We want to build a full-size humanoid robot together with the wheeled hoist it hangs from when it's off or learning to walk. Our dealers sell to event companies and university labs, who want it to walk, gesture and hold things on stage. Figure on 100 a year. It should be as tall as an adult, 1.5 to 1.9 m, with five-fingered hands that each hold 3 kg with the arm straight out. It runs indoors for 1.5 hours at an average of 450 W on a 48 V battery. Our dealers already stock a 54.6 V, 5 A charger with a 16 mm three-pole round plug, so use that.

Safety matters most. One stop button on the robot has to cut power to the joints even if one switching device sticks, and the hoist must then catch the robot in mid-step. One person must be able to change the battery with the robot still hanging. The hoist has to roll through an 800 mm wide door and work under a 2.6 m ceiling, and robot plus hoist must stay under 110 kg so that two people can handle them with a tail lift.

Parts and labour should stay under 60,000 euros. We're a precision machine shop with an assembly room. We can't cut gears, and there's money for about five dedicated tools, no more. Dealers do the repairs with ordinary hand tools, so keep the number of different spares in the joints low.

**Design reasoning**

**What the joints have to carry**

I budget 58 kg for the robot and 28 kg for the hoist. Standing straight, the robot is 1,700 mm tall, with hip, knee and ankle axes at 800, 415 and 70 mm. These cases size the joints:

- Knee, one-legged crouch at 60° bend: the knee lies 182 mm off the line from hip to ankle. 54 kg × 9.81 × 0.182 = 96 N m.
- Hip roll, on one leg: 47.5 kg × 9.81 × 0.127 m = 59 N m.
- Ankle, weight on the front edge of the foot plate: 58 × 9.81 × 0.141 = 80 N m.
- Shoulder, arm straight out with 3 kg in the palm at 608 mm: 18 N m from the load and about 12 from the arm, so 30 N m. The elbow sees about 14.

**Three drives for 21 joints**

One drive size everywhere would be the simplest spare. But a drive for the knee is 124 mm across, and the shin is only about 115 mm deep from front to back. A different drive for each joint fits best and fills the dealers' shelves. I settle on three sizes:

| Size | Joints | Rated / peak, N m |
|---|---|---|
| Large, 124 × 71.5 | hip pitch, knee | 90 / 250 |
| Medium, 106 × 71.5 | hip roll, hip yaw, waist | 54 / 158 |
| Small, 70 × 60 | shoulders, elbows, ankles | 30 / 60 |

That makes 2,100 drives a year. To hold the cost, we turn the housings, noses, covers and flanges in aluminium ourselves and buy what we can't make: planetary reducers (25:1, and 49:1 in the small drive), frameless motors and crossed roller bearings. A hollow shaft lets a magnet stem run from the output to the driver board at the back, so the board reads the joint's absolute angle. Neck, forearm and wrist use bought actuators. With six small worm-gear motors in each hand, the robot has 29 body axes and 12 hand drives.

**Keeping weight out of the lower leg**

A drive on the knee axis would make the knee 124 mm across and put about 1.8 kg of motor, gears and bearings 385 mm below the hip. Instead the knee drive sits on the hip axis, facing the hip pitch drive. A 45 mm crank and a 385 mm steel link work the shin as a parallelogram, so knee torque equals drive torque. The price comes at both ends of the 135° range, where the link's lever shrinks to 17 mm. The controller holds the torque to 170 N m there, which is 10 kN in the link.

At the ankle, one small drive peaks at 60 N m and 80 is needed. Two drives in the shin therefore share the work through cranks and push rods to the heel. Moving together they pitch the foot with 120 N m; moving against each other they roll it.

**Bones and skin**

Leg and arm frames are milled from 7075 aluminium, since steel would weigh nearly three times as much at the same size and 100 robots a year don't pay for casting tools. The thigh is two plates, 11 and 10 mm thick, joined by a rib in front, with crank and link running between them. The chest is a box of two laser-cut 5 mm plates in 6061, with milled decks and side trusses between them. Dowels locate the main frame joints, so a dealer can take them apart and get the alignment back.

The tooling money goes into five large covers: chest, back pack, skull and both outer thighs, moulded in PC-ABS with draft. The other rigid covers are printed, nearly all in nylon powder, which needs no tools.

**Catching a robot that goes limp**

The joints have no brakes. Brakes would add weight and cost to 21 drives, and a locked robot still falls over. So the hoist does the catching.

A portal frame astride the robot would be stiff, but arms spread sideways span 1.86 m, which no 800 mm door allows. I choose a mast behind the robot with a boom over its head. Two elastic slings of 10 N/mm, 17° off plumb, give 18 N/mm vertically. After 50 mm of slack they stretch about 95 mm and peak at 1.7 kN. At 70 kg, the most I expect, it's 2.0 kN.

- Ram: the load's lever is at most 5.0 times the ram's, so 8.7 kN (10 at 70 kg) plus the boom's own weight, against 12 kN.
- Boom, 40 × 40 × 4 in S355: 1.74 kN × 840 mm, from the load to the ram's lugs with the boom just low enough for the robot to stand, over 5,550 mm³ gives 263 MPa, a factor of 1.35. That is under the usual 1.5, so it must become 60 × 40 × 3 on edge, its end bevelled clear of the spreader: 8,460 mm³ leaves 1.8 at 2.0 kN.
- Legs, 50 × 30 × 2.5 in S355: 0.71 kN × 1,006 mm over 3,340 mm³ at the pivot hole gives 214 MPa, a factor of 1.7, but only 1.4 at 70 kg.
- Mast, 50 × 60 × 2 in S355: 1.74 kN × 850 mm below the ram's lugs over 7,260 mm³ gives 204 MPa, a factor of 1.7. At 70 kg it's 1.5, and less with boom and spreader counted, so its wall must get thicker.

With the robot standing, the load hangs about 200 mm behind the front wheels. From the boom's end, 2 m up, that is only 6°: a forward fall can tip the hoist. The legs must get longer and thicker, by an amount still to be worked out. Sideways there's about 12°, so their splay needs the same sum. The legs splay 13° for use and fold parallel for doors; a knob locks either position. The tubes are sawn or bent, drilled in jigs where pins and bolts pass, welded and powder-coated.

**Power and the stop button**

1.5 h × 450 W is 675 Wh, or 14.1 Ah at 48 V, so the pack is 15 Ah. The stop button has two contacts. One holds on a transistor switch and the other a contactor, in series, so either device alone cuts the drives. The computer stays on and reads the voltage behind each. A chopper and a 1.5 ohm resistor burn what the battery won't take back.

**Cables across moving joints**

Each trunk carries 48 V and a CAN pair from drive to drive. It is held on both sides of a joint by grommets, P-clips or ties, so no plug takes the pull. Between them it hangs in a free bow, at knee and elbow with a radius of at least 7.5 cable diameters. At shoulder pitch it winds in a spiral on the bracket's hub, and in neck and forearm it runs through the actuator's hollow shaft.

**Assembly and service**

Drives are built and run in first, then feet, shins and thighs. The legs go to the pelvis, the chest frame closes round its drives and gets its back covers, and the battery slides in through a window in the front chest plate. The chest shell closes over it, and arms and head follow. To change the battery, one person takes out four screws of the chest shell and four of the pack.

**Check against the brief**

None of the changes named here is in the model that follows. Boom, mast, legs, ram stop and battery all hold up its release.

- Height 1.5 to 1.9 m: met, 1,700 mm.
- 3 kg a hand, arm straight out: met for a short hold, with a peak of 60 N m, but not shown for a long one: the shoulder works right at its rated 30 N m, and the arm's share is an estimate. The arm must be weighed and the motor's heat worked out. I estimate 2.7 mm of sag at the hand from the arm brackets; that and the fingers' grip are to be tested.
- 1.5 h at 450 W: met on paper, 720 Wh against 675. An aged pack, at 80%, will fall short: it must start with 675 / 0.8 = 844 Wh, so 18 Ah; to be tested.
- 48 V and the existing charger: met, with a matching 16 mm three-pole socket on the back, good for 7 A against 5.
- Stop with one device stuck: met by the two devices in series; to be tested.
- Catching the robot: not met until boom, mast and legs change. With the new boom, a straight drop is met by calculation for 58 kg with the boom just low enough for the robot to stand; to be tested. With the boom lowered further the same fall would leave a factor of only 1.2 in the present boom, 1.8 in the new one, and with either bring the load almost over the front wheels, so the boom must stay at that height while it walks, held by a ram stop that only a tool releases.
- Battery change while hanging: met, with eight screws and a pack of 4.7 kg to lift out, about 5.6 kg at 18 Ah.
- 800 mm door: met in width, about 700 mm with legs parallel and castors trailing. With the robot hanging, it needs 2,170 mm of headroom, more than many doors have. Must it pass these with the robot on? Then the robot has to draw up its knees while the boom goes lower, with the ram stop released; to be tried at a real door.
- 2.6 m ceiling: met, at most about 2,360 mm with the ram fully out.
- 110 kg: the budget is 86 kg, but with these drives and this hoist I expect about 98 kg before these changes. That leaves 12 kg for the thicker mast, the longer, thicker legs and the larger battery; to be weighed. Each 5 kg on the robot adds about 0.1 kN to the catch.
- 60,000 euros: not costed; parts and hours must be added up before release. Shared drives, bought gears, five mould tools and printed covers serve it.
- Few joint spares: met, three drive sizes and two bought actuators for 29 axes.
- Repairs with ordinary hand tools: not shown. Screws hold every drive in its mount, but the reach to each has to be tried.
- Walking and gesturing: not shown. Peak torques cover the static cases above; the loads of a moving step are still to be worked out, then tried on the hoist.

Other trade-offs: knee, hip roll and ankle exceed their rated torque on one leg, so those poses are for seconds only; how many must be worked out from the motors' heating, and the controller must keep to it. The ankle's roll narrows toward the ends of its pitch.

design.py (build123d, millimetres) builds the pieces and their assembly, and ends with product, the parts list, where each made piece names the folder of its shop programs. Its other words: bodies: what moves as one, the first standing still; joins: how the copies of a body hold; joints: a tree, each at 0 in the pose drawn; stops: copies that meet at the end of a range; loops: pins that close a linkage; couples: gears, screws, belts and cables; cables: drawn only; order: each copy with the way it comes from, and how far; show: about six seconds of the product at work; yearly: how many are made in a year; spec: the ratings, loads, sizes and flows of such a product; drives: what moves each axis; tools: tool points with their payload; balances: it walks, flies, swims or balances. Part 1 of 5:

FILE: design.py
"""Full-size humanoid robot, hanging by two shoulder straps from its wheeled hoist."""

import functools
import math
from bisect import bisect
from collections import defaultdict, namedtuple
from contextlib import contextmanager
from itertools import accumulate

from build123d import *


X, Y, Z = Vector(1, 0, 0), Vector(0, 1, 0), Vector(0, 0, 1)

# ---------------------------------------------------------------- Skeleton: standing straight, heights over the sole, left side
ANKLE_Z, SHIN, THIGH = 70, 345, 385
HIP = (120, -32, ANKLE_Z + SHIN + THIGH)
YAW_X, YAW_Y, YAW_Z = 100, 50, 880  # output face of the hip yaw drive
ROLL_Y, ROLL_Z = 118, 915  # output face of the hip roll drive
WAIST_Z = 986
SHOULDER = (218, 0, 1330)
UPPER_ARM, ELBOW_AHEAD, TWIST_DOWN = 245, 13, 129
WRIST_DOWN, HAND_DOWN = 243, 52  # elbow to the first wrist axis, and on to the second
NECK_Z, NOD_Z = 1420, 1512
HANG = (0, 10, 85)  # where the hoist holds the robot's origin

POSE = {"hip roll": (-3, -3), "hip yaw": (11, 3), "hip pitch": (0, 0), "knee": (14, 13), "ankle pitch": (7, 6), "ankle roll": (0, 0),
        "shoulder pitch": (0, 0), "shoulder roll": (6, 12), "arm twist": (0, 0), "elbow": (3, 3), "forearm twist": (0, 0),
        "wrist roll": (0, 0), "wrist pitch": (0, 0), "finger": (35, 35), "thumb swing": (35, 35), "thumb": (25, 25)}
# At 140 the forearm's band meets the upper arm. Toward the ends of the ankle's pitch the controller narrows its roll
RANGE = {"waist": (-42, 42), "neck yaw": (-75, 75), "neck pitch": (-30, 30), "hip roll": (-19, 19), "hip yaw": (-32, 36), "hip pitch": (-40, 87),
         "knee": (0, 135), "ankle pitch": (-42, 58), "ankle roll": (-20, 20), "shoulder pitch": (-50, 180), "shoulder roll": (-30, 190),
         "arm twist": (-90, 90), "elbow": (0, 140), "forearm twist": (-90, 90), "wrist roll": (-45, 45), "wrist pitch": (-45, 45),
         "finger": (0, 80), "thumb swing": (0, 85), "thumb": (0, 60)}

# ---------------------------------------------------------------- Screws: pitch, clearance hole, counterbore, head
Thread = namedtuple("Thread", "pitch clear sink head")
METRIC = {2.5: Thread(0.45, 2.9, 5.2, 4.5), 3: Thread(0.5, 3.4, 6.2, 5.5), 4: Thread(0.7, 4.5, 7.5, 7), 5: Thread(0.8, 5.5, 9.5, 8.5),
          6: Thread(1, 6.6, 11, 10), 8: Thread(1.25, 9, 15, 13), 10: Thread(1.5, 11, 18, 16)}
LENGTHS, SECOND_CHOICE = (5, 6, 8, 10, 12, 16, 20, 25, 30, 35, 40, 45, 50, 60, 70), (14, 22)
SUNK = 0.3  # a head lies this far under the face
SLIP, TIGHT, BOND = 0.04, 0.04, 0.06  # off or on the shaft: spigots, press fits, bonded seats
MILLED_SLIP = 0.12  # off a spigot whose bore is too wide for the boring head
SEAT = 0.02  # an N7 bore over 18 is so much under its bearing
DRILLED = 0.05  # a sintered hole is drilled out by so much, to its fit
STRETCHED = 0.97  # the free bore of a rubber sleeve, against what it grips
LEAD_IN = 0.5  # the chamfer at a bore's mouth
BEARINGS = {"6800": (10, 19, 5), "6802": (15, 24, 5), "6900": (10, 22, 6), "688": (8, 16, 5), "GE12": (12, 22, 7)}

# ---------------------------------------------------------------- Drives: diameters, and depths behind the output face
Driver = namedtuple("Driver", "name pad d screws mouth phases thermistor lead")
LEG_DRIVER = Driver("Leg driver board", "Leg heat pad", 76, ((-14, -30), (-14, 30), (20, -26), (20, 26)), 33,
                    {"A": (-28, -15), "B": (-31, 0), "C": (-28, 15)}, (-4, 33), 3)
ARM_DRIVER = Driver("Driver board", "Heat pad", 52, ((0, -22), (0, 22)), 21, {"A": (-19.65, -10), "B": (-20.9, 0), "C": (-19.65, 10)}, (-12, 19), 1.8)
Stack = namedtuple("Stack", "family face race hub back shoulder cap ring gear iron iron_end turns housing shield end "
                            "bearing rear shaft_bore tie tie_length lip pin driver")
LEG_STACK = Stack("Leg", 1.5, 4, 7, 17, 11.5, 19, 22, 35, 39, 54, 3, 59, 61.5, 71.5, "6802", 52.2, 8, 3, 35, 6, (4, 16), LEG_DRIVER)
ARM_STACK = Stack("Arm", 1, 3, 6, 13, 9, 15, 17.5, 30, 33.5, 43.5, 2.5, 48, 50, 60, "6800", 40.7, 6, 2.5, 30, 2.4, (2.5, 14), ARM_DRIVER)
Drive = namedtuple("Drive", "name d nose mount mount_circle out out_circle pin pilot bore race gear_d stator recess gap tie_circle lead_circle "
                            "stack gears ratio rated peak")
# Both stages of a reducer have three planets and run in one ring. At peak torque the output sun's roots see 460, 520 and 535 MPa, case-hardened
Gears = namedtuple("Gears", "module sun planet collar")
OUTPUT_FACE, FIRST_CARRIER, GEAR_GAP = 9, 1.5, 0.5  # the first stage's teeth have the rest of the room: 3, and 2.5 in the small drive
LARGE = Drive("Large", 124, 104, 5, 115, 6, 54, (8, 22), 36, 70, 100, 104, 118, 104, 88, 111, 96, LEG_STACK, Gears(1.2, 18, 27, 1.5), 25, 90, 250)
MEDIUM = Drive("Medium", 106, 84, 5, 96, 5, 38, (6, 22), 22, 50, 80, 84, 100, 84, 74, 92, 82, LEG_STACK, Gears(0.9, 18, 27, 1.5), 25, 54, 158)
SMALL = Drive("Small", 70, 54, 3, 62, 4, 30, (5, 18), 18, 40, 51, 52, 65, 54, 45, 60, 57.6, ARM_STACK, Gears(0.5, 16, 40, 1), 49, 30, 60)
LARGE_MOUNT, MEDIUM_MOUNT = 65, 55  # radius of the plate round a drive's nose
PIN_PROUD, FLANGE_SCREW = 6, 3  # an output's dowel over its face; the screws that hold flange and carrier together
DOWEL_SLOT = 0.3  # each way, in the reducer's ring gear and carrier
CLAMP = 0.2  # the flange ends so far short of the carrier, and the ring gear short of the bearing, for its shim
ROTOR_BEHIND = 1.5  # the rotor's hub, from the front bearing
WAVE_ROOM, WAVE_PRESS = 0.6, 0.2  # the wave washer behind the rear rotor bearing
STEM_D, MAGNET_D, MAGNET_H, POLE_RING, MAGNET_UNDER = 2, 6, 2.5, (22, 30, 2), 0.2  # the encoders' magnets end under the shield's face
ENCODER_ROOM, ROTOR_SENSOR_X = (34, 2.7), 15.5
BOARD_T, SOCKET_Y = 1.6, 6.6
PAD_T = 0.25  # the insulating heat pad under each driver board
LIP, RIM_SQUEEZE = 0.8, 0.2  # a free seal's bore is so much under its shaft, and its rim so much over its seat
LEAD_HOLE_D, LEAD_HOLES = 4.8, {"Leg": (218, 202, 158, 142), "Arm": (225, 135)}
COVER_TOP, COVER_EDGE, PORT_W = 1.5, 2.5, 28
GRIP_IN, GRIP_LONG, GRIP_SQUEEZE = 5.5, 6, 1  # a leg drive's cable grommet: its middle inside the rim, its length, and what the strap squeezes it by
GRIP_SCREW, GRIP_STRAP_T = (-5, 21), 1.5  # from the grommet's middle
BOOT_TIE = (24.5, 17.2)  # the plugs fill a small drive's port, and each one's boot is tied to the cover here
Servo = namedtuple("Servo", "name d length flange out_circle rear_circle bore rated peak")
NECK_SERVO = Servo("Neck actuator", 56, 44, 36, 27, 46, 16, 5, 14)
WRIST_SERVO = Servo("Wrist actuator", 44, 36, 26, 18, 34, 4, 5, 11)

# Output faces: origin, cable port (x) and the way that the output looks (z)
ROOT3 = math.sqrt(3)  # a port is turned in steps of 60 degrees
WAIST_SEAT = Plane((0, 0, WAIST_Z), (0, 1, 0), (0, 0, -1))
ROLL_SEAT = Plane((YAW_X, ROLL_Y, ROLL_Z), (-1, 0, 0), (0, -1, 0))
ROLL_OUTPUT = Plane(ROLL_SEAT.origin, (0, 0, 1), (0, -1, 0))
YAW_SEAT = Plane((YAW_X, YAW_Y, YAW_Z), (-1, 0, 0), (0, 0, -1))
PITCH_SEAT = Plane((-22, 0, 0), (0, 1, 0), (1, 0, 0))  # from the hip
KNEE_SEAT = Plane((10, 0, 0), (0, 1, -ROOT3), (-1, 0, 0))
ANKLE_SEATS = (Plane((-27, 8, -125), (0, -1, 0), (-1, 0, 0)), Plane((29, 8, -205), (0, -1, 0), (1, 0, 0)))  # from the knee
SHOULDER_SEAT = Plane((-73, 0, 0), (0, 0, -1), (1, 0, 0))  # from the shoulder
SHOULDER_OUTPUT = Plane(SHOULDER_SEAT.origin, (0, -1, 0), (1, 0, 0))
LIFT_SEAT = Plane((0, 36, 0), (-ROOT3, 0, 1), (0, 1, 0))
LIFT_OUTPUT = Plane(LIFT_SEAT.origin, (0, 0, -1), (0, 1, 0))
TWIST_SEAT = Plane((0, 0, -TWIST_DOWN), (-1, -ROOT3, 0), (0, 0, -1))
ELBOW_SEAT = Plane((27, -ELBOW_AHEAD, 0), (0, 0, 1), (1, 0, 0))  # from the arm's centre line at the elbow
FOREARM_SEAT = Plane((0, 0, -92), (0, 1, 0), (0, 0, -1))
WRIST_SEAT = Plane((0, 18, -WRIST_DOWN), (0, 0, 1), (0, 1, 0))
HAND_SEAT = Plane((-19, 0, 0), (0, 0, -1), (-1, 0, 0))  # from the second wrist axis
NECK_SEAT = Plane((0, 0, NECK_Z), (0, 1, 0), (0, 0, 1))
NOD_SEAT = Plane((25, 0, 0), (0, 1, 0), (1, 0, 0))  # from the nod axis

# ---------------------------------------------------------------- Skin: rows of (z, x0, x1, front y, back y, fullness, fullness of the front)
WALL, SEAM, DRAFT = 2.4, 0.3, 0.6
HEAD = ((-34, -52, 52, -92, 46, 2.6, 3), (-12, -63, 63, -97, 66, 2.5, 2.9), (28, -74, 74, -100, 88, 2.4, 2.8), (78, -81, 81, -100, 101, 2.4, 2.6),
        (186, -80, 80, -96, 100, 2.3, 2.4))
CROWN, RIM = (84, "dome"), 2  # the skull stands proud of the visor by RIM
TORSO = ((987, -108, 108, -80, 72, 3.2, 3), (1030, -118, 118, -92, 80, 3.1, 2.6), (1100, -128, 128, -100, 86, 3.2, 2.3),
         (1180, -138, 138, -105, 92, 3.2, 2.3),
         (1250, -152, 152, -104, 94, 3.4, 2.5), (1310, -163, 163, -95, 90, 3.8, 3.1), (1348, -161, 161, -82, 80, 4, 3.8),
         (1376, -140, 140, -68, 68, 3.4, 3.4),
         (1400, -102, 102, -58, 60, 2.8, 2.8), (1416, -72, 72, -52, 54, 2.4, 2.4), (1432, -60, 60, -48, 50, 2.2, 2.2))
PELVIS = ((898, -64, 64, -54, 36, 3.2, 3.2), (935, -83, 83, -67, 50, 3.1, 3), (985, -107, 107, -79, 71, 3.2, 3))
TORSO_SEAM, BELLY_TOP, BACK_SEAM, SHOULDER_HOLE, PACK_OPENING = -12, 1132, 1296, 43, 92
BACK_PACK, PACK_Z, PACK_BACK, PACK_DRAFT, PACK_ROUND = (216, 300), 1241, 196, 3, (40, 26)  # its outline where the draft begins; radii of corners and back
THIGH_SKIN = ((-412, -38, 38, -38, 30, 3.2), (-350, -42, 43, -52, 45, 3.2), (-280, -46, 53, -58, 57, 3.2), (-180, -52, 69, -64, 65, 3.4),
              (-90, -56, 86, -71, 72, 4), (-20, -56, 93, -76, 76, 4.6), (76, -56, 93, -76, 76, 5))
SHIN_SKIN = ((-318, -31, 31, -33, 34, 2.6), (-260, -37, 37, -43, 48, 2.8), (-190, -43, 43, -52, 58, 3), (-110, -45, 45, -57, 58, 3),
             (-50, -43, 43, -58, 52, 2.6), (0, -37, 37, -57, 44, 2.2), (48, -30, 30, -52, 36, 2))
UPPER_ARM_SKIN = ((-128, -39, 39, -43, 52, 4, 3.2), (-80, -40, 40, -45, 53, 4, 3.4), (-30, -40, 40, -46, 53, 4, 3.5), (42, -40, 40, -46, 53, 4, 3.8))
SLEEVE_SKIN = ((-10, -36, 36, -36, 42, 3), (50, -39, 39, -41, 47, 3.4, 3.1), (114, -39, 39, -43, 52, 4, 3.2))
FOREARM_SKIN = ((-243, -29, 29, -29, 29, 3.8), (-200, -32, 32, -33, 33, 3.2), (-140, -36, 36, -37, 37, 2.8), (-90, -38, 38, -39, 39, 2.6),
                (-40, -38, 38, -39, 39, 2.6))
PALM_SKIN = ((-84, -15, 15, -43, 43, 5), (-55, -17, 17, -42, 42, 4.5), (-25, -18, 20, -33, 33, 4.5), (26, -18, 21, -27, 27, 6))
# The shoe lies along y, and its depth is z
SHOE_SKIN = ((-164, -52, 52, -88, -31, 2.6), (-45, -47, 47, -100, -14, 2.8), (0, -43, 43, -106, 0, 3), (90, -44, 44, -106, 0, 3))
POST_D, POST_PILOT, POST_FLOOR, POST_WELL = 9, 2.3, 3, 6.4  # for 2.9 thread-forming screws

# ---------------------------------------------------------------- Frames
CHEST_Y, CHEST_T, DECK_Z = 38, 5, (1366, 1376)
CHEST_SCREWS = ((5, 54, WAIST_Z + 6.5), (5, 78, WAIST_Z + 6.5), (4, 140, 1288), (4, 140, 1342), (5, 40, 1371), (5, 108, 1371))  # thread, x, z
CHEST_PIN, CHEST_PINS = (4, 12), ((66, WAIST_Z + 6.5), (140, 1298), (140, 1320), (74, 1371))
SIDE_X, SIDE_T, SIDE_RAIL, SIDE_BAR = 88.5, 8, 12, 6  # the trusses that close the chest frame's sides
SIDE_SCREWS, SIDE_PINS = (1030, 1106, 1182, 1258), (1086, 1162)
RESISTOR = (40, 90, 16)  # on the left truss, which takes its heat
CHEST_POSTS, BELLY_POSTS, KEY_HOLE = ((115, 1176), (118, 1256)), ((78, 1030),), 7
BACK_POSTS, FLANK_POSTS, LUMBAR_POSTS = ((122, 1318),), ((104, 1194), (126, 1278)), ((84, 1060),)
PACK_POSTS = ((80, 1125), (80, 1345))
COLLAR_POSTS, COLLAR_GAP, EYE_X, EYE_Z = ((48, 20),), 0.9, 98, 1445
BATTERY, BATTERY_Z, BATTERY_EAR, BATTERY_SCREWS = (164, 80, 206), 1074, 4, ((97, 1132), (97, 1240))
DOCK, DOCK_Z, DOCK_SCREW_X = (52, 16, 16), 1098, 34  # the socket that the battery plugs into as it is pushed home
COMPUTER, COMPUTER_Z, COMPUTER_SCREWS = (120, 56, 112), 1285, ((50, 1240), (50, 1330))
POWER_BOARD, POWER_Z, POWER_HOLES, SPACER = (130, 116), 1169, (58, 31), 10
POWER_SOCKETS = {"battery": (0, -36), "left hip": (54, -52), "right hip": (-54, -52), "left knee": (32, -52), "right knee": (-32, -52),
                 "left arm": (56, 14), "right arm": (-56, 14), "waist": (-52, -16), "inertial unit": (52, -16), "computer": (0, 37), "head": (44, 36),
                 "braking resistor": (56, 52), "stop button": (-44, 50), "left fan": (22, 52), "right fan": (-22, 52)}  # x, z from the board's middle
BELLY_CAMERA, BELLY_CAMERA_Z, BELLY_CAMERA_X, CAMERA_SPACER = (124, 26, 29), 1028, 47.5, 20
FAN_AT, STOP_Z, PACK_PANEL = (42, 1290), 1215, 186  # the fans lie on bosses that end at the panel
BUTTON_AT, CHARGE_AT, PANEL_THREAD = (48, STOP_Z), (-48, STOP_Z), 16  # the main switch and the charge socket
CABLE_BUSHES = {16: 5, 20: 5}  # hole, length; they are slit, and come out to let a plug through
ARM_WAY, HEAD_WAY, CAMERA_WAY = (104, 1228), (80, 1310), (70, 1052)
IMU_Z, CONVERTER_Z, MODULE_HOLES = 902, -160, 12.5
BEAM_SCREWS, BEAM_PINS, BEAM_PIN = ((17, 922), (17, 962)), ((17, 942),), (6, 20)
KNEE_CRANK, KNEE_CRANK_DOWN = 45, 67.5  # radius; angle under the horizontal with the knee straight
KNEE_CHEEK, KNEE_SLOT, KNEE_FORK = 6, 10.6, 20  # the forks of crank and shin, from their outer side
KNEE_BEARING_X = 15
KNEE_LINK, LINK_PIN_D, LINK_PIN_END, LINK_PIN_SEAT = (20, 10), 12, 10, 3
THIGH_SCREWS = ((-30, -76), (-26, -170), (-23, -245), (-19, -333))
THIGH_PINS, THIGH_PIN = ((-29, -98), (-20, -312)), (5, 24)
DIAMOND_PINS = {CHEST_PIN: 5.5, THIGH_PIN: 9.5, BEAM_PIN: 10.5}  # the relieved length
DIAMOND_PLAY, DIAMOND_PRESS = 0.05, 0.025  # off the relieved end; on the shank, s6 in H7
THIGH_POSTS = ((-28, -124), (-21, -290))
ANKLE_CRANK, ANKLE_CRANK_T, HEEL_BALL_X, STUD = 55, 8, 32, 9  # radius; thickness; ball centre; ball centre over its seat
ROD_END = 30  # ball centre to the end of the socket's shank
SHIN_SCREWS = ((-22, -78), (-14, -258))
FOOT_SCREWS = ((13, -12), (13, 48))
SOLE_T, FOOT_PLATE_T = 6, 6
ARM_POSTS, BAND_SCREW_Z, FOREARM_SCREW_Z = ((9, -56),), -44, -96
SLEEVE_SCREWS = ((8, 62), (8, 92))
FINGER_Y, KNUCKLE_Z, PHALANX, TIP = (-30.75, -10.25, 10.25, 30.75), -92, 40, 38
HORN, HORN_TOP, HORN_GAP = (6, 15.5), 8.3, 0.1  # a finger motor's horn, wide and long; it is pushed into a socket with so much room all round
HORN_SCREW, HORN_HOLE = (0, -0.7, -12.5), 2.7  # where the head of the screw bears that pins the horn in its socket
IDLER_CHEEK, IDLER_PIN = (-10.5, -7.5), (3, 8)  # a finger's second cheek lies outside its link
LINK_PIN = (5.5, 4.5)  # the finger link's pins: beside and behind their knuckles
THUMB_AT, THUMB_OUT, THUMB_SLANT, THUMB_ROOT, THUMB_FORK = (-5, -33, -36), 22, 45, 38, 9.5
FINGER_SCREW = 26  # behind a finger motor's output
LIMITER_D, LIMITER_FLOOR, LIMITER_FLANGE = 6, 2.5, (8.5, 0.8)  # steel sleeves take the screws' preload through a nylon floor
IDLER_INSERT = (8.7, 12.7)  # M6, for the head's idler screw
ELBOW_CAP_SCREW = 41  # above the elbow's axis
PALM_SCREWS = ((20, -33), (-20.5, -66), (20.5, -66))
HEAD_POSTS, HEAD_POST_Y, HEAD_CAMERA_Y, HEAD_CAMERA_Z, CHEEK = ((42, 55),), 16, -59, 84, 11

# ---------------------------------------------------------------- Cable anchors
LEG_CABLE, ARM_CABLE, THIN_CABLE, SIGNAL_CABLE, LEAD = 6, 5, 3.5, 3, 0.9
TIE_HOLE, CLIP_W, CLIP_T, CLIP_OFF = 2.9, 7, 1, 7.5  # a P-clip: width, strip, and its loop beside its screw
Clip = namedtuple("Clip", "seat cable spacer")  # the seat's origin is its tapped hole, and x points to the loop
TRUNK_CLIPS = {"hip": Clip(Plane((62, CHEST_Y + CHEST_T, 1080), (-1, 0, 0.2), Y), LEG_CABLE, SPACER),
               "knee": Clip(Plane((28, CHEST_Y + CHEST_T, 1078), (1, 0, -0.2), Y), LEG_CABLE, SPACER)}
PELVIS_CLIP = Clip(Plane((38, ROLL_Y + LEG_STACK.shoulder, 890), -X, Y), LEG_CABLE, SPACER)
HIP_CLIP = Clip(Plane((21.5, 33, -68), (0, 2, -1), X), LEG_CABLE, 0)
KNEE_CLIP = Clip(Plane((21.5, -7, -306), -Y, X), ARM_CABLE, SPACER)
SHIN_CLIP = Clip(Plane((8, -25, -67), -Y, X), ARM_CABLE, 2 * SPACER)
SHOULDER_CLIP = Clip(Plane((108, -CHEST_Y, 1350), Z, Y), ARM_CABLE, 0)
WAIST_TIE = (20, 82, 1008)  # the five cables that cross the waist are tied under a shelf of the lumbar shell
ELBOW_TIE, BAND_TIE = (32, 48), (13, -44)  # radius, and degrees behind the upper arm; y and z

# ---------------------------------------------------------------- Hoist, in the product's frame
BASE_Y, BASE_Z, BASE_BOX, PACKER_T = 680, 95, (50, 100, 5), 1.5  # the packer gives a leg its play between the gussets
LEG_PIVOT, LEG_SPLAY, LEG_BOX, LEG_AHEAD, LEG_BEHIND, LEG_LOCK = (268, 655), 13, (50, 30, 2.5), 950, 125, 70
BEAM_HALF, BEAM_BEVEL = 244, 10  # the beam's rear corner stops a leg that is splayed, its front corner one that is folded parallel
LOCK_PLATE_T, KNOB_STUD, KNOB_THREAD = 10, 75, 30
MAST_LEAN, MAST_BOX, MAST_LENGTH, MAST_BOLTS = 10, (50, 60, 2), 1205, (40, 155)
BOOM_PIVOT, BOOM_RISE, BOOM_BOX, BOOM_RUN, BOOM_BEND, BOOM_R, BOOM_END = 1250, 58, (40, 40, 4), 640, 46, 450, 232
RAM_FOOT, RAM_HEAD, RAM_STROKE = (-78, 560), (228, 72), 300  # ahead of and along the mast; along and under the boom
TIP_PIN = (HANG[1], 2150)
SPREADER_X, SPREADER_DROP, SPREADER_TOP, HUB = 228, 27, -65, (38, 38, 4)
HOOK_Y, HOOK_Z, HOOK_D = 48.25, -192, 10  # the slings' eyes lie against the edges of the spreader's plates
HANDLE_UP, HANDLE_D, HANDLE_HALF, HANDLE_BEND, HANDLE_R, HANDLE_RUN, HANDLE_TILT = 915, 22, 128, 77, 45, 235, 18
BOX_UP, BOX_SIZE = (560, 840), (86, 70, 370)
HAND_CONTROL_X, MAINS_PLUG_AT, CHARGER_PLUG_AT = -88, (40, 900, 9), (-1100, 850, 9)
PIN_D, PIN_HOLE, LUG_HOLE, BOLT_HOLE, PLATE_T = 10, 10.2, 10.3, 10.5, 4
LUG_T, LUG_W, LUG_FOOT = 6, 40, 88
CASTORS = {"Front": (75, 94), "Rear": (100, 120)}  # wheel, height
CASTOR_ARM, CASTOR_OUT, CASTOR_STEM, CASTOR_END = (26, 50, 2.5), 56, 40, 20
REAR_ARM_FROM, REAR_CASTOR = 102, (46, 205)  # behind the leg's pivot; out and behind, where the wheel swings clear of the leg


# ================================================================ Sketches and features
SKETCH_PLANES = {"x": Plane.YZ, "y": Plane.XZ, "z": Plane.XY}
WAYS = {"x": X, "y": Y, "z": Z}
FAR = 400


def polar(r, degrees):
    return r * math.cos(math.radians(degrees)), r * math.sin(math.radians(degrees))


def pairs(points):
    """Each point and its mirror image across the first coordinate."""
    return [(s * p[0], *p[1:]) for p in points for s in (1, -1)]


def belt(*wheels):
    """The face inside a belt that runs anticlockwise round circles (u, v, r); a negative r is a hollow corner."""
    normals, edges = [], []
    for a, b in zip(wheels, wheels[1:] + wheels[:1]):
        normals.append(math.atan2(b[1] - a[1], b[0] - a[0]) - math.acos(round((a[2] - b[2]) / math.dist(a[:2], b[:2]), 12)))
    on = lambda w, t: Vector(w[0] + w[2] * math.cos(t), w[1] + w[2] * math.sin(t))
    for k, w in enumerate(wheels):
        t0, t1 = normals[k - 1], normals[k]
        if w[2]:
            turn = (t1 - t0) % math.tau - (math.tau if w[2] < 0 else 0)
            edges.append(Edge.make_three_point_arc(on(w, t0), on(w, t0 + turn / 2), on(w, t1)))
        a, b = on(w, t1), on(wheels[(k + 1) % len(wheels)], t1)
        if (b - a).length > 1e-6:
            edges.append(Edge.make_line(a, b))
    return Face(Wire(edges))


def outline(*corners, r=0):
    """A polygon through (u, v) or (u, v, radius) with rounded corners."""
    if sum(a[0] * b[1] - a[1] * b[0] for a, b in zip(corners, corners[1:] + corners[:1])) < 0:
        corners = corners[::-1]
    wheels = []
    for k, c in enumerate(corners):
        p, radius = Vector(c[:2]), c[2] if len(c) > 2 else r
        a, b = ((Vector(corners[j % len(corners)][:2]) - p).normalized() for j in (k - 1, k + 1))
        centre = p + (a + b).normalized() * (radius / math.sin(math.acos(a.dot(b)) / 2))
        wheels.append((centre.X, centre.Y, math.copysign(radius, b.cross(a).Z)))
    return belt(*wheels)


def symmetric(*corners, r=0):
    """An outline from its half on the side of positive u."""
    return outline(*corners, *((-c[0], *c[1:]) for c in corners[::-1]), r=r)


def rect(u0, v0, u1, v1, r=0):
    return outline((u0, v0), (u1, v0), (u1, v1), (u0, v1), r=r)


def disc(u, v, r):
    return Face(Wire.make_circle(r, Plane((u, v, 0))))


def prism(axis, a, b, face):
    return Solid.extrude(Pos(WAYS[axis] * a) * (SKETCH_PLANES[axis] * face), WAYS[axis] * (b - a))


def pad(axis, a, b, *faces, mode=Mode.ADD):
    """Extrudes sketches along an axis from a to b; their u and v are the other two axes in the order x, y, z."""
    extrude([Pos(WAYS[axis] * a) * (SKETCH_PLANES[axis] * f) for f in faces], b - a, dir=WAYS[axis], mode=mode)


def pocket(axis, a, b, *faces):
    pad(axis, a, b, *faces, mode=Mode.SUBTRACT)


def keep(axis, face):
    pad(axis, -FAR, FAR, face, mode=Mode.INTERSECT)


def rod(at, way, d, length):
    return Solid.make_cylinder(d / 2, length, Plane(Vector(at), z_dir=Vector(way)))


def holes(points, way, d, depth):
    add([rod(p, way, d, depth) for p in points], mode=Mode.SUBTRACT)


def tapped(points, way, m, depth):
    """Blind threads, drilled three pitches deeper."""
    holes(points, way, m, depth)
    holes(points, way, m - METRIC[m].pitch, depth + 3 * METRIC[m].pitch)


def counterbored(points, way, m, depth, sink=True):
    holes(points, way, METRIC[m].clear, depth)
    if sink:
        holes(points, way, METRIC[m].sink, m + SUNK)


def reamed(points, way, d, depth):
    """Blind holes for dowels, drilled 1 deeper."""
    holes(points, way, d, depth)
    holes(points, way, d - 0.2, depth + 1)


def bored(at, way, d, depth, lead_in=True):
    """A seat, from its mouth."""
    holes([at], way, d, depth)
    if lead_in:
        add(Solid.make_cone(d / 2 + LEAD_IN, d / 2, LEAD_IN, Plane(Vector(at), z_dir=Vector(way))), mode=Mode.SUBTRACT)


def turned(profile, mode=Mode.ADD):
    """Revolves (diameter, z) about z."""
    revolve(Face(Wire.make_polygon([(d / 2, 0, z) for d, z in profile])), Axis.Z, mode=mode)


def chamfered(*steps):
    """A lathe profile from (diameter, z) or (diameter, z, chamfer)."""
    out = []
    for k, step in enumerate(steps):
        here = Vector(step[0] / 2, step[1])
        others = [Vector(s[0] / 2, s[1]) for s in (steps[k - 1], steps[(k + 1) % len(steps)])]
        out += [(2 * p.X, p.Y) for p in ([here + (o - here).normalized() * step[2] for o in others] if len(step) > 2 else [here])]
    return out


def ring(inner, outer, z0, z1):
    return [(inner, z0), (outer, z0), (outer, z1), (inner, z1)]


def bolt_circle(seat, d, z=0, count=6, first=30):
    return [seat.from_local_coords((*polar(d / 2, first + k * 360 / count), z)) for k in range(count)]


def shifted(seat, by):
    return Plane(seat.origin + Vector(by), seat.x_dir, seat.z_dir)


def mount_pin(size, seat, z):
    return seat.from_local_coords((-size.mount_circle / 2, 0, z))


def output_pin(size, seat, z):
    return seat.from_local_coords((size.out_circle / 2, 0, z))


def drive_mount(size, seat, *other_side, lead_in=True):
    """The bore for a drive's nose, its dowel's hole and the six sunk screws. other_side: the seat on the other limb, where both share the piece."""
    t = size.stack
    bored(seat.origin - seat.z_dir * t.shoulder, seat.z_dir, size.nose, t.shoulder - t.face, lead_in)
    counterbored(bolt_circle(seat, size.mount_circle, -t.face), -seat.z_dir, size.mount, t.shoulder - t.face)
    holes([mount_pin(size, s, -t.face) for s in (seat, *other_side)], -seat.z_dir, t.pin[0], t.shoulder - t.face)


def drive_output(size, seat, thickness, sink=True):
    """The bore for an output flange's pilot, its dowel's hole and the six screws."""
    bored(seat.origin, seat.z_dir, size.pilot, thickness)
    counterbored(bolt_circle(seat, size.out_circle, thickness), -seat.z_dir, size.out, thickness, sink)
    holes([output_pin(size, seat, 0)], seat.z_dir, size.pin[0], thickness)


def bearing_seat(number):
    outer = BEARINGS[number][1]
    return round(outer - (SEAT if outer > 18 else SEAT / 2), 2)


def servo_holes(seat, d, z):
    return bolt_circle(seat, d, z, 4, 45)


def clip_holes(thickness, *clips):
    for clip in clips:
        holes([clip.seat.origin], -clip.seat.z_dir, 3, thickness)


def limiter_seats(size, seat):
    """In a nylon floor on an actuator's back."""
    holes(servo_holes(seat, size.rear_circle, -size.length), -seat.z_dir, LIMITER_D, LIMITER_FLOOR)
    holes(servo_holes(seat, size.rear_circle, -size.length - LIMITER_FLOOR), -seat.z_dir, LIMITER_FLANGE[0] + 0.5, 5)


def other_hand(part):
    return mirror(part, about=Plane.YZ)


# ================================================================ Sculpted bodies
UPRIGHT = Plane((0, 0, 0), (0, 0, 1), (0, 1, 0))
LYING = Plane((0, 0, 0), (0, 1, 0), (0, 0, 1))


def section(x, y0, y1, z0, z1, back, front):
    """A superellipse across x: n = 2 is an ellipse, 6 nearly square."""
    y, half, mid, edges = (y0 + y1) / 2, (y1 - y0) / 2, (z0 + z1) / 2, []
    for high, n in ((z1 - mid, back), (z0 - mid, front)):
        turns = [k * math.pi / 400 for k in range(401)]
        rise = [abs(math.sin(t)) ** (2 / n) if 0 < k < 400 else 0 for k, t in enumerate(turns)]
        fine = [Vector(x, y + half * math.copysign(abs(math.cos(t)) ** (2 / n), math.cos(t)), mid + high * r) for t, r in zip(turns, rise)]
        run = [0, *accumulate((b - a).length for a, b in zip(fine, fine[1:]))]
        spots = [(bisect(run, s := run[-1] * k / 12) - 1, s) for k in range(1, 12)]
        points = [fine[0], *(fine[i] + (fine[i + 1] - fine[i]) * ((s - run[i]) / (run[i + 1] - run[i])) for i, s in spots), fine[-1]]
        ways = [Vector(0, 0, way * high).normalized() * (run[-1] / 12) for way in (1, -1)]
        edges.append(Edge.make_spline(points, ways, parameters=list(range(13)), scale=False))
    return Wire(edges)


def closing(row, depth, how):
    """Rows that close an end over depth: a "dome", a barrel about the section's "y" or "z", or "flat" with an edge of that radius."""
    x, y0, y1, z0, z1, *n = row
    y, z, out = (y0 + y1) / 2, (z0 + z1) / 2, []
    for f in (0.12, 0.2, 0.3, 0.4, 0.5, 0.6, 0.7, 0.8, 0.87, 0.93, 0.97, 0.99, 1):
        fy, fz = {"dome": (f, f), "y": (1 - (1 - f) ** 4 * 0.2, f), "z": (f, 1 - (1 - f) ** 4 * 0.3), "flat": (1, 1)}[how]
        edge = abs(depth) * (1 - f) * (how == "flat")
        out.append((x + depth * (1 - math.sqrt(1 - f * f)), y + (y0 - y) * fy + edge, y + (y1 - y) * fy - edge, z + (z0 - z) * fz + edge,
                    z + (z1 - z) * fz - edge, *n))
    return out


def even(rows):
    """Rows at even steps, on curves that pass through the given ones and never overshoot them."""
    steps = [math.hypot(b[0] - a[0], max(abs(v - u) for u, v in zip(a[1:5], b[1:5]))) for a, b in zip(rows, rows[1:])]
    rates = [[(v - u) / h for u, v in zip(a, b)] for a, b, h in zip(rows, rows[1:], steps)]
    slopes = [rates[0], *([2 * p * q / (p + q) if p * q > 0 else 0 for p, q in zip(a, b)] for a, b in zip(rates, rates[1:])), rates[-1]]
    out, count = [], min(max(round(sum(steps) / 15), 20), 40)
    for i in range(count):
        s, k = i * sum(steps) / (count - 1), 0
        while k < len(steps) - 1 and s > steps[k]:
            s, k = s - steps[k], k + 1
        t, h = s / steps[k], steps[k]
        out.append([(1 + 2 * t) * (1 - t) ** 2 * a + t * (1 - t) ** 2 * h * p + t * t * (3 - 2 * t) * b + t * t * (t - 1) * h * q
                    for a, b, p, q in zip(rows[k], rows[k + 1], slopes[k], slopes[k + 1])])
    return out


@functools.cache
def body(rows, wall=0.0, start=None, end=None, lying=False):
    """A smooth solid through rows; with wall, the room inside it, which runs past an open end. start, end: (depth, how) closes that end."""
    rows = [(*r, r[5])[:7] for r in rows]
    if wall:
        slope = lambda k, i: (rows[min(k + 1, len(rows) - 1)][i] - rows[max(k - 1, 0)][i]) / (rows[min(k + 1, len(rows) - 1)][0] - rows[max(k - 1, 0)][0])
        rows = [(r[0], *(r[i] + wall * math.hypot(1, slope(k, i)) * (1 if i % 2 else -1) for i in range(1, 5)), *r[5:]) for k, r in enumerate(rows)]
    for way, how in ((1, start), (-1, end)):
        first, rest = (rows[0], rows[1:]) if way > 0 else (rows[-1], rows[-2::-1])
        first = (first[0] + way * (wall if how else -0.5 * bool(wall)), *first[1:])
        rows = ((closing(first, way * max(how[0] - wall, 1), how[1]) if how else [first]) + rest)[::way]
    return Solid.make_loft([(LYING if lying else UPRIGHT) * section(*r) for r in even(rows)])


@functools.cache
def hollow(rows, wall=WALL, **ends):
    return body(rows, **ends) - body(rows, wall, **ends)


def inlay(rows, window, proud, bond=0.02, **ends):
    """A plate that lies on the skin inside the window."""
    add(window)
    add(body(rows, -proud, **ends), mode=Mode.INTERSECT)
    add(body(rows, -bond, **ends), mode=Mode.SUBTRACT)


def cone(at, way, d, length, draft=0):
    """A rod that widens along way."""
    return Solid.make_cone(d / 2, d / 2 + length * math.tan(math.radians(draft)), length,
                           Plane(Vector(at), z_dir=Vector(way))) if draft else rod(at, way, d, length)


def posts(rows, points, way, d=POST_D, draft=0, **ends):
    """Posts that rise from points along way into the wall of a shell."""
    for p in points:
        add(max((cone(p, way, d, FAR, draft) & body(rows, WALL / 2, **ends)).solids(), key=lambda s: s.volume))


def pilots(points, way):
    holes(points, way, POST_PILOT, 14)


def wells(points, way, d=POST_WELL, draft=0):
    """Screw holes through the floors of posts, open along way."""
    holes(points, way, METRIC[3].clear, POST_FLOOR)
    add([cone(Vector(p) + Vector(way) * POST_FLOOR, way, d, FAR, draft) for p in points], mode=Mode.SUBTRACT)


# ================================================================ Head shells, about the nod axis
def visor_region(gap):
    return outline((-FAR, -60), (-2 + gap, -60), (10 + gap, 60, 200), (10 + gap, 114 + gap, 40), (-50, 160 + gap, 40), (-FAR, 160 + gap))


def make_visor():
    feet = [(x, HEAD_POST_Y, z) for x, z in pairs(HEAD_POSTS)]
    with BuildPart() as visor:
        add(hollow(HEAD, end=CROWN))
        keep("x", visor_region(-SEAM))
        posts(HEAD, feet, -Y, end=CROWN)
        pilots(feet, -Y)
    return visor.part


SKULL = tuple((z + RIM * (z > 0), x0 - RIM, x1 + RIM, y0 - RIM, y1 + RIM, *n) for z, x0, x1, y0, y1, *n in HEAD)
SKULL_WALL, SKULL_SEAM = WALL + 1, 12
SKULL_FEET = [(x, HEAD_POST_Y + 4, z) for x, z in pairs(HEAD_POSTS)]


def skull_region(gap=0):
    """What lies behind the parting line."""
    return outline((SKULL_SEAM - 9 + gap, -34 + 1), (SKULL_SEAM + gap, 50), (SKULL_SEAM + gap, 250), (150, 250), (150, -20))


def make_skull():
    with BuildPart() as skull:
        add(hollow(SKULL, SKULL_WALL, end=CROWN))
        keep("x", skull_region())
        posts(SKULL, SKULL_FEET, Y, 10.4, DRAFT, end=CROWN)
        wells(SKULL_FEET, Y, draft=DRAFT)
        pocket("y", 60, FAR, *(belt((-24, z, 1.5), (24, z, 1.5)) for z in (14, 22, 30)))  # speaker slots
    return skull.part


def make_crown():
    with BuildPart() as crown:
        add(hollow(SKULL, SKULL_WALL, end=CROWN))
        keep("x", rect(-FAR, 108, SKULL_SEAM, 250))
        pocket("x", -FAR, FAR, visor_region(SEAM))
    return crown.part


def make_left_ear_cap():
    with BuildPart() as cap:
        inlay(SKULL, prism("x", 40, FAR, belt((37, 94, 18), (34, 60, 14))), 3, end=CROWN)
    return cap.part


# ================================================================ Torso shells
def neckline(gap):
    return outline((-FAR, 1350 + gap), (-66, 1378 + gap), (-20, 1396 + gap, 60), (FAR, 1402 + gap), (FAR, 1500), (-FAR, 1500))


def belly_region(gap, top=BELLY_TOP):
    return outline((-FAR, 960), (24 + gap, 960), (44 + gap, 1020, 20), (44 + gap, top + gap), (-34, top + gap, 50), (-84, 1052 + gap, 14),
                   (-FAR, 1030 + gap))


def torso_shell(side_view):
    """The torso's wall inside a side view, less the openings for neck and shoulders."""
    add(hollow(TORSO))
    keep("x", side_view)
    pocket("x", -FAR, FAR, neckline(-SEAM), disc(0, SHOULDER[2], SHOULDER_HOLE))


def chest_region(gap=0):
    return rect(-FAR, 1040, TORSO_SEAM - SEAM - gap, 1500).cut(belly_region(SEAM + gap)).face()


def make_chest_shell():
    feet = [(x, -CHEST_Y - CHEST_T, z) for x, z in pairs(CHEST_POSTS)]
    with BuildPart() as chest:
        torso_shell(chest_region())
        arch = lambda k: symmetric((104 + k, 1040), (119 + k, 1205, 70 + k), (90 + k, 1273 + k, 45 + k))
        add(prism("y", -FAR, -20, (arch(3) - arch(-3)).faces().sort_by(SortBy.AREA)[-1]) - body(TORSO, 1), mode=Mode.SUBTRACT)  # the groove round the breastplate
        posts(TORSO, feet, -Y, 6, DRAFT)
        pilots(feet, -Y)
    return chest.part


def make_chest_plate():
    with BuildPart() as plate:
        inlay(TORSO, prism("y", -FAR, -40, symmetric((62, 1212, 30), (92, 1236, 8), (68, 1266, 26))), 2.5)
    return plate.part


def make_belly_shell():
    feet = [(x, -CHEST_Y - CHEST_T, z) for x, z in pairs(BELLY_POSTS)]
    w, _, h = BELLY_CAMERA
    with BuildPart() as belly:
        add(hollow(TORSO))
        keep("x", belly_region(-SEAM))
        pocket("y", -FAR, -50, rect(-w / 2 - 1, BELLY_CAMERA_Z - h / 2 - 1, w / 2 + 1, BELLY_CAMERA_Z + h / 2 + 1, 11))
        posts(TORSO, feet, -Y)
        pilots(feet, -Y)
    return belly.part


def pack_opening():
    return rect(-PACK_OPENING, 1108, PACK_OPENING, 1364, 14)


def make_back_shell():
    feet = [(x, CHEST_Y + CHEST_T, z) for x, z in pairs(BACK_POSTS)]
    with BuildPart() as back:
        torso_shell(rect(TORSO_SEAM + SEAM, BACK_SEAM + SEAM, FAR, 1500))
        pocket("y", 30, FAR, pack_opening())
        pocket("z", DECK_Z[1], 1500, *(belt((x, 0, 11), (x, -20, 11)) for x in (EYE_X, -EYE_X)))
        posts(TORSO, feet, Y)
        wells(feet, Y)
    return back.part


def make_lumbar_shell():
    feet = [(x, CHEST_Y + CHEST_T, z) for x, z in pairs(LUMBAR_POSTS)]
    with BuildPart() as lumbar:
        add(hollow(TORSO))
        keep("x", rect(0, 970, FAR, BELLY_TOP - SEAM))
        pocket("x", -FAR, FAR, belly_region(SEAM, 1200))
        pocket("y", 30, FAR, pack_opening())
        pocket("y", 30, FAR, rect(-34, 960, 34, 1012, 10), rect(-56, DOCK_Z - 3, 56, BELLY_TOP, 8))  # ways of the legs' and the battery's cables
        x, y, z = WAIST_TIE
        pad("z", z, z + 6, rect(-x - 4, y - 10, x + 4, y + 4, 3))
        holes(pairs([WAIST_TIE]), Z, TIE_HOLE, 6)
        posts(TORSO, feet, Y)
        wells(feet, Y)
    return lumbar.part


def make_left_flank_shell():
    feet = [(x, CHEST_Y + CHEST_T, z) for x, z in FLANK_POSTS]
    with BuildPart() as flank:
        torso_shell(rect(TORSO_SEAM + SEAM, BELLY_TOP + SEAM, FAR, BACK_SEAM - SEAM))
        keep("y", rect(PACK_OPENING, 1000, FAR, 1400))
        pocket("x", 0, FAR, rect(-FAR, SHOULDER[2] - SHOULDER_HOLE - SEAM, 0, 1400))  # it slides off under the shoulder ring
        posts(TORSO, feet, Y)
        wells(feet, Y)
        holes([(x, 0, z) for x, z in CHEST_POSTS], Y, KEY_HOLE, 120)  # they reach the chest shell's screws
    return flank.part


PACK_FEET, PACK_WELL = [(x, CHEST_Y + CHEST_T, z) for x, z in pairs(PACK_POSTS)], 12


@functools.cache
def pack_body(wall=0.0):
    (w, h), (corner, back) = BACK_PACK, PACK_ROUND
    with BuildPart() as block:
        extrude(Pos(0, 30, PACK_Z) * (Plane.ZX * rect(wall - h / 2, wall - w / 2, h / 2 - wall, w / 2 - wall, corner - wall)), PACK_BACK - wall - 30,
                taper=PACK_DRAFT)
        fillet(block.faces().sort_by(Axis.Y)[-1].edges(), back - wall)
    return block.part


def make_back_pack():
    fan_bosses = [(x + k, PACK_PANEL, z + k) for x, z in pairs([FAN_AT]) for k in (-25, 25)]
    with BuildPart() as pack:
        add(pack_body() - pack_body(WALL))
        add(body(TORSO, -0.6), mode=Mode.SUBTRACT)
        add([cone(p, Y, PACK_WELL + 4, FAR, DRAFT) & pack_body(WALL / 2) for p in PACK_FEET])
        wells(PACK_FEET, Y, PACK_WELL, DRAFT)
        add([cone(p, Y, 6, PACK_BACK - PACK_PANEL - 1, DRAFT) for p in fan_bosses])
        holes(fan_bosses, Y, POST_PILOT, 8)
        for x, z in pairs([FAN_AT]):  # air outlets
            pocket("y", PACK_PANEL, FAR, *(belt((x - half, z + up, 2), (x + half, z + up, 2))
                                           for up, half in ((-21, 13), (-14, 20), (-7, 23), (0, 24), (7, 23), (14, 20), (21, 13))))
        pocket("y", PACK_PANEL, FAR, *(belt((-52, z, 2), (52, z, 2)) for z in range(1130, 1175, 9)))  # air inlets
        holes([(0, PACK_PANEL, STOP_Z)], Y, 22.4, 30)
        holes([(x, PACK_PANEL, z) for x, z in (BUTTON_AT, CHARGE_AT)], Y, PANEL_THREAD + 0.3, 30)
    return pack.part


def make_collar():
    feet = [(x, y, DECK_Z[1]) for x, y in pairs(COLLAR_POSTS)]
    with BuildPart() as collar:
        add(hollow(TORSO))
        keep("x", neckline(COLLAR_GAP))
        add(prism("z", 1428, 1431, disc(0, 0, 90)) & body(TORSO, WALL / 2))
        for s in (1, -1):  # a boss round each lifting eye
            add((cone((s * EYE_X, 0, 1422), -Z, 26, 32, 10) & prism("x", -FAR, FAR, neckline(COLLAR_GAP))) - body(TORSO, WALL / 2))
        posts(TORSO, feet, Z)
        holes([(0, 0, 1420)], Z, 84, 20)
        holes([(x, 0, DECK_Z[1]) for x in (EYE_X, -EYE_X)], Z, 22, 60)
        wells(feet, Z)
    return collar.part


def shoulder_ring(x0, x1):
    """It parts at the torso's seam, and each part comes off with its shell; x points to the rear."""
    with BuildPart() as trim:
        turned([(82, -10), (85.9, -10), (85.9, 0), (94, 0), (94, 6), (90, 10), (82, 10)])
        keep("z", rect(x0, -FAR, x1, FAR))
    return trim.part


def make_front_shoulder_ring():
    return shoulder_ring(-FAR, TORSO_SEAM - SEAM)


def make_rear_shoulder_ring():
    return shoulder_ring(TORSO_SEAM + SEAM, FAR)


PELVIS_ENDS = dict(start=(12, "flat"))


def make_pelvis_cover():
    feet = [(x, -34, WAIST_Z - 14) for x in (12, -12)]
    with BuildPart() as cover:
        add(hollow(PELVIS, **PELVIS_ENDS))
        keep("x", outline((-FAR, 880), (-20, 880), (-10, 948, 30), (26, 990), (-FAR, 990)))
        pocket("y", -FAR, -40, belt((-42, 916, 3), (42, 916, 3)))
        posts(PELVIS, feet, -Z, **PELVIS_ENDS)
        wells(feet, -Z)
    return cover.part


# ================================================================ Leg shells, about hip, knee and ankle
THIGH_ENDS, HIP_CAP, THIGH_GATE = dict(end=(76, "y")), 104, (92, 0, -10)
THIGH_FEET = [(21.5, y, z) for y, z in THIGH_POSTS]


def thigh_wall():
    """The thigh's wall, open for the shin at full bend."""
    add(hollow(THIGH_SKIN, **THIGH_ENDS))
    pocket("x", -FAR, FAR, outline((-80, -324), (-46, -342), (-24, -404, 10), (22, -404, 14), (22, -285, 30), (90, -217), (90, -450), (-80, -450)))


def thigh_outer_region(gap):
    return outline((8 - gap, -450), (FAR, -450), (FAR, 100), (68 - gap, 100), (68 - gap, -40, 60), (38 - gap, -78, 40))


def make_left_thigh_shell():
    with BuildPart() as shell:
        thigh_wall()
        keep("y", thigh_outer_region(-SEAM))
        posts(THIGH_SKIN, THIGH_FEET, X, 10.4, DRAFT, **THIGH_ENDS)
        wells(THIGH_FEET, X, draft=DRAFT)
    return shell.part


def make_left_inner_thigh_shell():
    feet = [(-22, y, z) for y, z in THIGH_POSTS]
    with BuildPart() as shell:
        thigh_wall()
        pocket("y", -FAR, FAR, thigh_outer_region(SEAM), rect(-FAR, -67, FAR, 100))
        pocket("x", -FAR, -20, belt((49, -247, 17), (33, -296, 16)))  # the upper ankle crank comes here at full bend
        posts(THIGH_SKIN, feet, -X, 11, **THIGH_ENDS)
        add([rod(p, X, 7.6, 43.5) for p in feet])
        pilots(THIGH_FEET, -X)
    return shell.part


def make_left_thigh_plate():
    with BuildPart() as plate:
        inlay(THIGH_SKIN, prism("y", -FAR, -20, outline((-28, -333, 4), (16, -333, 2), (36.5, -80, 2), (26, -88, 40), (-42, -116, 6))), 1.2,
              **THIGH_ENDS)
    return plate.part


def make_left_hip_cap():
    with BuildPart() as cap:
        inlay(THIGH_SKIN, prism("x", 60, FAR, disc(0, 0, HIP_CAP / 2)), 2, 0.1, **THIGH_ENDS)
        holes([THIGH_GATE], X, 10, 1.9)  # room for the scar of the shell's gate
    return cap.part

def make_left_shin_shell():
    with BuildPart() as shell:
        add(hollow(SHIN_SKIN))
        keep("x", outline((-90, -330), (18, -330), (22, -250, 20), (42, -190, 40), (44, -90, 6), (2, -48, 60), (-30, -22, 40), (-48, 42, 4),
                          (-90, 42)))
        pocket("x", 0, FAR, outline((6, -330), (3, -190, 20), (20, -142, 12), (90, -132), (90, -330)))  # way of the short rod
        pocket("x", -FAR, 0, outline((16, -330), (-6, -240, 30), (-8, -120, 30), (24, -62, 12), (90, -62), (90, -330)))  # way of the long rod
        for x, way, y, z in shin_shell_spots():
            posts(SHIN_SKIN, [(x, y, z)], X * way)
            wells([(x, y, z)], X * way)
    return shell.part


SHOE_ENDS = dict(start=(66, "dome"), end=(36, "z"), lying=True)
SOLE_TOP = SOLE_T - ANKLE_Z
WELT, TONGUE = (1.5, 8), 2  # proud and high; proud


@functools.cache
def footprint(inset):
    return Pos(0, 0, -SOLE_TOP) * (body(SHOE_SKIN, inset, **SHOE_ENDS) & Pos(0, 0, SOLE_TOP) * disc(0, 0, FAR)).faces()[0]


def make_shoe():
    with BuildPart() as shoe:
        add(body(SHOE_SKIN, **SHOE_ENDS))
        add(body(SHOE_SKIN, -TONGUE, **SHOE_ENDS) & prism("z", -45, 50, rect(-21, -88, 21, -50, 12)))
        pad("z", SOLE_TOP - 1, SOLE_TOP + WELT[1], footprint(-WELT[0]))
        add(body(SHOE_SKIN, WALL, **SHOE_ENDS), mode=Mode.SUBTRACT)
        pad("z", SOLE_TOP, 50, disc(0, 0, FAR), mode=Mode.INTERSECT)
        pocket("z", -40, 50, symmetric((24, -62, 16), (36, -25, 40), (38, 76, 22)))
    return shoe.part


def make_sole():
    with BuildPart() as sole:
        pad("z", 0, SOLE_T, footprint(-WELT[0]))
        holes([(x, y, 0) for x, y in pairs(FOOT_SCREWS)], Z, 11, SOLE_T)
    return sole.part


# ================================================================ Arm shells, about shoulder and elbow
ARM_ENDS = dict(end=(42, "z"))


def upper_arm_wall(y0, y1):
    add(hollow(UPPER_ARM_SKIN, **ARM_ENDS))
    pocket("x", -FAR, FAR, rect(-25, -49, 36.5, 100, 8))
    keep("z", rect(-FAR, y0, FAR, y1))


def make_upper_arm_front_shell():
    feet = [(x, LIFT_SEAT.origin.Y, z) for x, z in pairs(ARM_POSTS)]
    with BuildPart() as shell:
        upper_arm_wall(-FAR, 12 - SEAM)
        posts(UPPER_ARM_SKIN, feet, -Y, 8, **ARM_ENDS)
        pilots(feet, -Y)
    return shell.part


def make_upper_arm_rear_shell():
    feet = [(x, LIFT_SEAT.origin.Y + 8, z) for x, z in pairs(ARM_POSTS)]
    with BuildPart() as shell:
        upper_arm_wall(12 + SEAM, FAR)
        posts(UPPER_ARM_SKIN, feet, Y, **ARM_ENDS)
        wells(feet, Y)
    return shell.part


def make_shoulder_cap():
    """About the roll drive's axis."""
    with BuildPart() as cap:
        turned([(SMALL.d + 0.1, -29), (77, -29), (81, -26), (81, -1.2), (78, 0), (81, 1.2), (81, 26), (77, 29), (SMALL.d + 0.1, 29)])
        keep("z", outline((0, 0), polar(90, -72), (90, 0), polar(90, 62), polar(90, 100)))
    return cap.part


def make_left_arm_sleeve():
    feet = [(ELBOW_SEAT.origin.X - 1, y, z) for y, z in SLEEVE_SCREWS]
    with BuildPart() as sleeve:
        add(hollow(SLEEVE_SKIN))
        keep("x", outline((-60, 92), (-22, 78, 30), (12, 40, 40), (34, 2, 4), (60, 2), (60, 130), (-60, 130)))
        posts(SLEEVE_SKIN, feet, X)
        wells(feet, X)
    return sleeve.part


ELBOW_CAP = 39  # radius


def make_elbow_cover():
    """It lies on z = 0, over the forearm bracket's screws, on adhesive tape that peels off; its spigot centres it."""
    spigot = SMALL.pilot - SEAM
    return revolved([(0, 3), (42, 3), (49, 1.2), (49, 0), (spigot, 0), (spigot, -4), (spigot - 1, -4.5), (spigot - 4, -4.5), (spigot - 4, 0), (0, 0)])


def make_left_elbow_guard():
    wall = ELBOW_SEAT.origin.X - ARM_STACK.shoulder
    side = lambda t: outline((t - 17, 20), (24 - t, 20), (30 - t, 100 + t), (t - 29, 100 + t), (t - 19, 60, 40))
    with BuildPart() as guard:
        pad("x", -29, wall, side(0))
        pocket("x", WALL - 29, wall, side(WALL))
        pocket("x", -29, wall, disc(ELBOW_SEAT.origin.Y, 0, ELBOW_CAP + SEAM), disc(ELBOW_SEAT.origin.Y, ELBOW_CAP_SCREW, 4 + SEAM))
        pocket("x", -29, WALL - 29, belt(*((ELBOW_SEAT.origin.Y + SOCKET_Y, z, 4) for z in (34, 46))))  # cable way
    return guard.part


def make_elbow_cap():
    """About the elbow drive's output face; x points up the arm."""
    end, rim = ARM_STACK.end, ARM_STACK.shoulder + 0.5
    with BuildPart() as cap:
        pad("z", -end - 8, -rim, disc(0, 0, ELBOW_CAP))
        fillet(cap.edges().sort_by(Axis.Z)[0], 5)
        pad("z", -end - 5, -ARM_STACK.shoulder, disc(ELBOW_CAP_SCREW, 0, 4))
        pilots([(ELBOW_CAP_SCREW, 0, -ARM_STACK.shoulder)], -Z)
        turned(chamfered((0, -rim), (SMALL.d + 0.6, -rim), (SMALL.d + 0.6, -end - 6, 2), (0, -end - 6)), Mode.SUBTRACT)
        pocket("z", -end, 10 - end, rect(0, -PORT_W / 2, 50, PORT_W / 2, 2))
        pocket("z", -end - 5, -end + 1, outline((0, 0), polar(90, 40), polar(90, 110), (-90, 0), polar(90, -110), polar(90, -40)))  # the forearm's cable swings here
        holes([(*polar(ELBOW_TIE[0], s * ELBOW_TIE[1] + k), -end) for s in (1, -1) for k in (5, -5)], -Z, TIE_HOLE, 8)
    return cap.part


def make_forearm_band():
    with BuildPart() as band:
        add(hollow(FOREARM_SKIN))
        keep("x", outline((-60, -91), (60, -91), (60, -38), (-20, -38), (-60, -52)))
        for s in (1, -1):
            posts(FOREARM_SKIN, [(0, s * 30, BAND_SCREW_Z)], Y * s, 8.4)
            wells([(0, s * 30, BAND_SCREW_Z)], Y * s)
            holes([(0, BAND_TIE[0] + k, BAND_TIE[1]) for k in (3, -3)], X * s, TIE_HOLE, 50)
    return band.part


def make_forearm_shell():
    with BuildPart() as shell:
        add(hollow(FOREARM_SKIN))
        keep("x", rect(-60, 6 - WRIST_DOWN, 60, -92))
        for s in (1, -1):
            posts(FOREARM_SKIN, [(s * 31, 0, FOREARM_SCREW_Z)], X * s, 7.6)
            wells([(s * 31, 0, FOREARM_SCREW_Z)], X * s)
        pocket("y", 0, FAR, rect(-10, -WRIST_DOWN - 8, 10, 10 - WRIST_DOWN, 3))  # reaches the wrist bracket's screws
    return shell.part


def make_forearm_plate():
    with BuildPart() as plate:
        inlay(FOREARM_SKIN, prism("y", -FAR, 0, symmetric((17, -233, 9), (22, -114, 7))), 3.5)
        pocket("y", -FAR, 0, belt((0, -216, 1.8), (0, -132, 1.8)))
    return plate.part


# ================================================================ Drive pieces: the output face is z = 0, the body lies under it
def tie_spots(size, z):
    return bolt_circle(Plane.XY, size.tie_circle, z, 3, 60)


def nose_spots(size, z):
    """The screws that close the gearbox."""
    return bolt_circle(Plane.XY, size.mount_circle, z, 3, 0)


def flange_spots(size, z):
    return bolt_circle(Plane.XY, size.out_circle, z, 3, 0)[1:]


def race_middle(size):
    return (size.bore + size.race) / 2


def nose_profile(size):
    t, lip, spigot = size.stack, size.race - size.stack.lip, size.nose - (MILLED_SLIP if size is LARGE else SLIP)
    return chamfered((lip, -t.face, 0.3), (spigot, -t.face, 0.5), (spigot, -t.shoulder), (size.d, -t.shoulder, 0.3), (size.d, -t.cap),
                     (size.race, -t.cap, 0.4), (size.race, -t.race), (lip, -t.race))


def drive_nose(size):
    t = size.stack
    with BuildPart() as nose:
        turned(nose_profile(size))
        holes(bolt_circle(Plane.XY, size.mount_circle), -Z, METRIC[size.mount].clear, t.cap)
        counterbored(nose_spots(size, -t.shoulder), -Z, t.tie, t.cap - t.shoulder)
        holes([mount_pin(size, Plane.XY, -t.shoulder)], -Z, t.pin[0], t.cap - t.shoulder)
    return nose.part


def flange_profile(size):
    t, collar = size.stack, race_middle(size) - 1.6
    return chamfered((size.pilot - 8, 2, 0.3), (size.pilot - SLIP, 2, 0.5), (size.pilot - SLIP, 0), (collar, 0, 0.4), (collar, -t.race),
                     (size.bore, -t.race),
                     (size.bore, CLAMP - t.hub, 0.5), (size.pilot - 8, CLAMP - t.hub, 0.3))


def drive_flange(size):
    with BuildPart() as flange:
        turned(flange_profile(size))
        holes(bolt_circle(Plane.XY, size.out_circle), -Z, METRIC[size.out].clear, size.stack.hub)
        counterbored(flange_spots(size, 0), -Z, FLANGE_SCREW, size.stack.hub)
        holes([output_pin(size, Plane.XY, 0)], -Z, size.pin[0], size.stack.hub)
    return flange.part


def housing_profile(size):
    t = size.stack
    return chamfered((size.gear_d, -t.ring, 0.4), (size.d, -t.ring, 0.3), (size.d, -t.housing, 0.3), (size.stator, -t.housing, 0.5),
                     (size.stator, -t.iron),
                     (size.recess, -t.iron), *([(size.recess, -t.gear), (size.gear_d, -t.gear)] if size.recess > size.gear_d else []))


def drive_housing(size):
    t = size.stack
    with BuildPart() as housing:
        turned(housing_profile(size))
        tapped(bolt_circle(Plane.XY, size.mount_circle, -t.ring), -Z, size.mount, 1.7 * size.mount + 3)
        tapped(nose_spots(size, -t.ring), -Z, t.tie, 7)
        tapped(tie_spots(size, -t.iron), Z, t.tie, 8)
    return housing.part


def shield_profile(size):
    """The rear bearing's outer ring slides in its seat, against a wave washer."""
    t, (room, deep) = size.stack, ENCODER_ROOM
    _, outer, width = BEARINGS[t.bearing]
    floor = t.rear + width + WAVE_ROOM
    return chamfered((outer + SEAT, 0.5 - t.rear, 0.3), (outer + 6, 0.5 - t.rear, 0.3), (outer + 6, 3.5 - t.housing), (room + 4, 3.5 - t.housing, 0.3),
                     (room + 4, 1.5 - t.housing), (size.stator - SLIP, 1.5 - t.housing, 0.4), (size.stator - SLIP, -t.housing), (size.d, -t.housing),
                     (size.d, -t.shield, 0.3), (room, -t.shield), (room, deep - t.shield), (outer - 3, deep - t.shield), (outer - 3, -floor),
                     (outer + SEAT, -floor))


def board_spots(driver, z):
    return [(x, y, z) for x, y in driver.screws]


def lead_spots(size):
    """The motor's leads come through the shield outside the rotor."""
    return [(*polar(size.lead_circle / 2, a), -size.stack.shield) for a in LEAD_HOLES[size.stack.family]]


def drive_shield(size):
    t = size.stack
    with BuildPart() as shield:
        turned(shield_profile(size))
        holes(tie_spots(size, -t.shield), Z, METRIC[t.tie].clear, 6)
        holes(board_spots(t.driver, -t.shield), Z, 2.5, 6)
        holes(lead_spots(size), Z, LEAD_HOLE_D, 6)
    return shield.part


def cover_profile(size):
    t = size.stack
    return chamfered((0, -t.shield), (size.d, -t.shield, 0.3), (size.d, -t.end, COVER_EDGE), (0, -t.end))


def grip_middle(size):
    return size.d / 2 - GRIP_IN


def grip_spots(size, z):
    return [(grip_middle(size) + GRIP_SCREW[0], s * GRIP_SCREW[1], z) for s in (1, -1)]
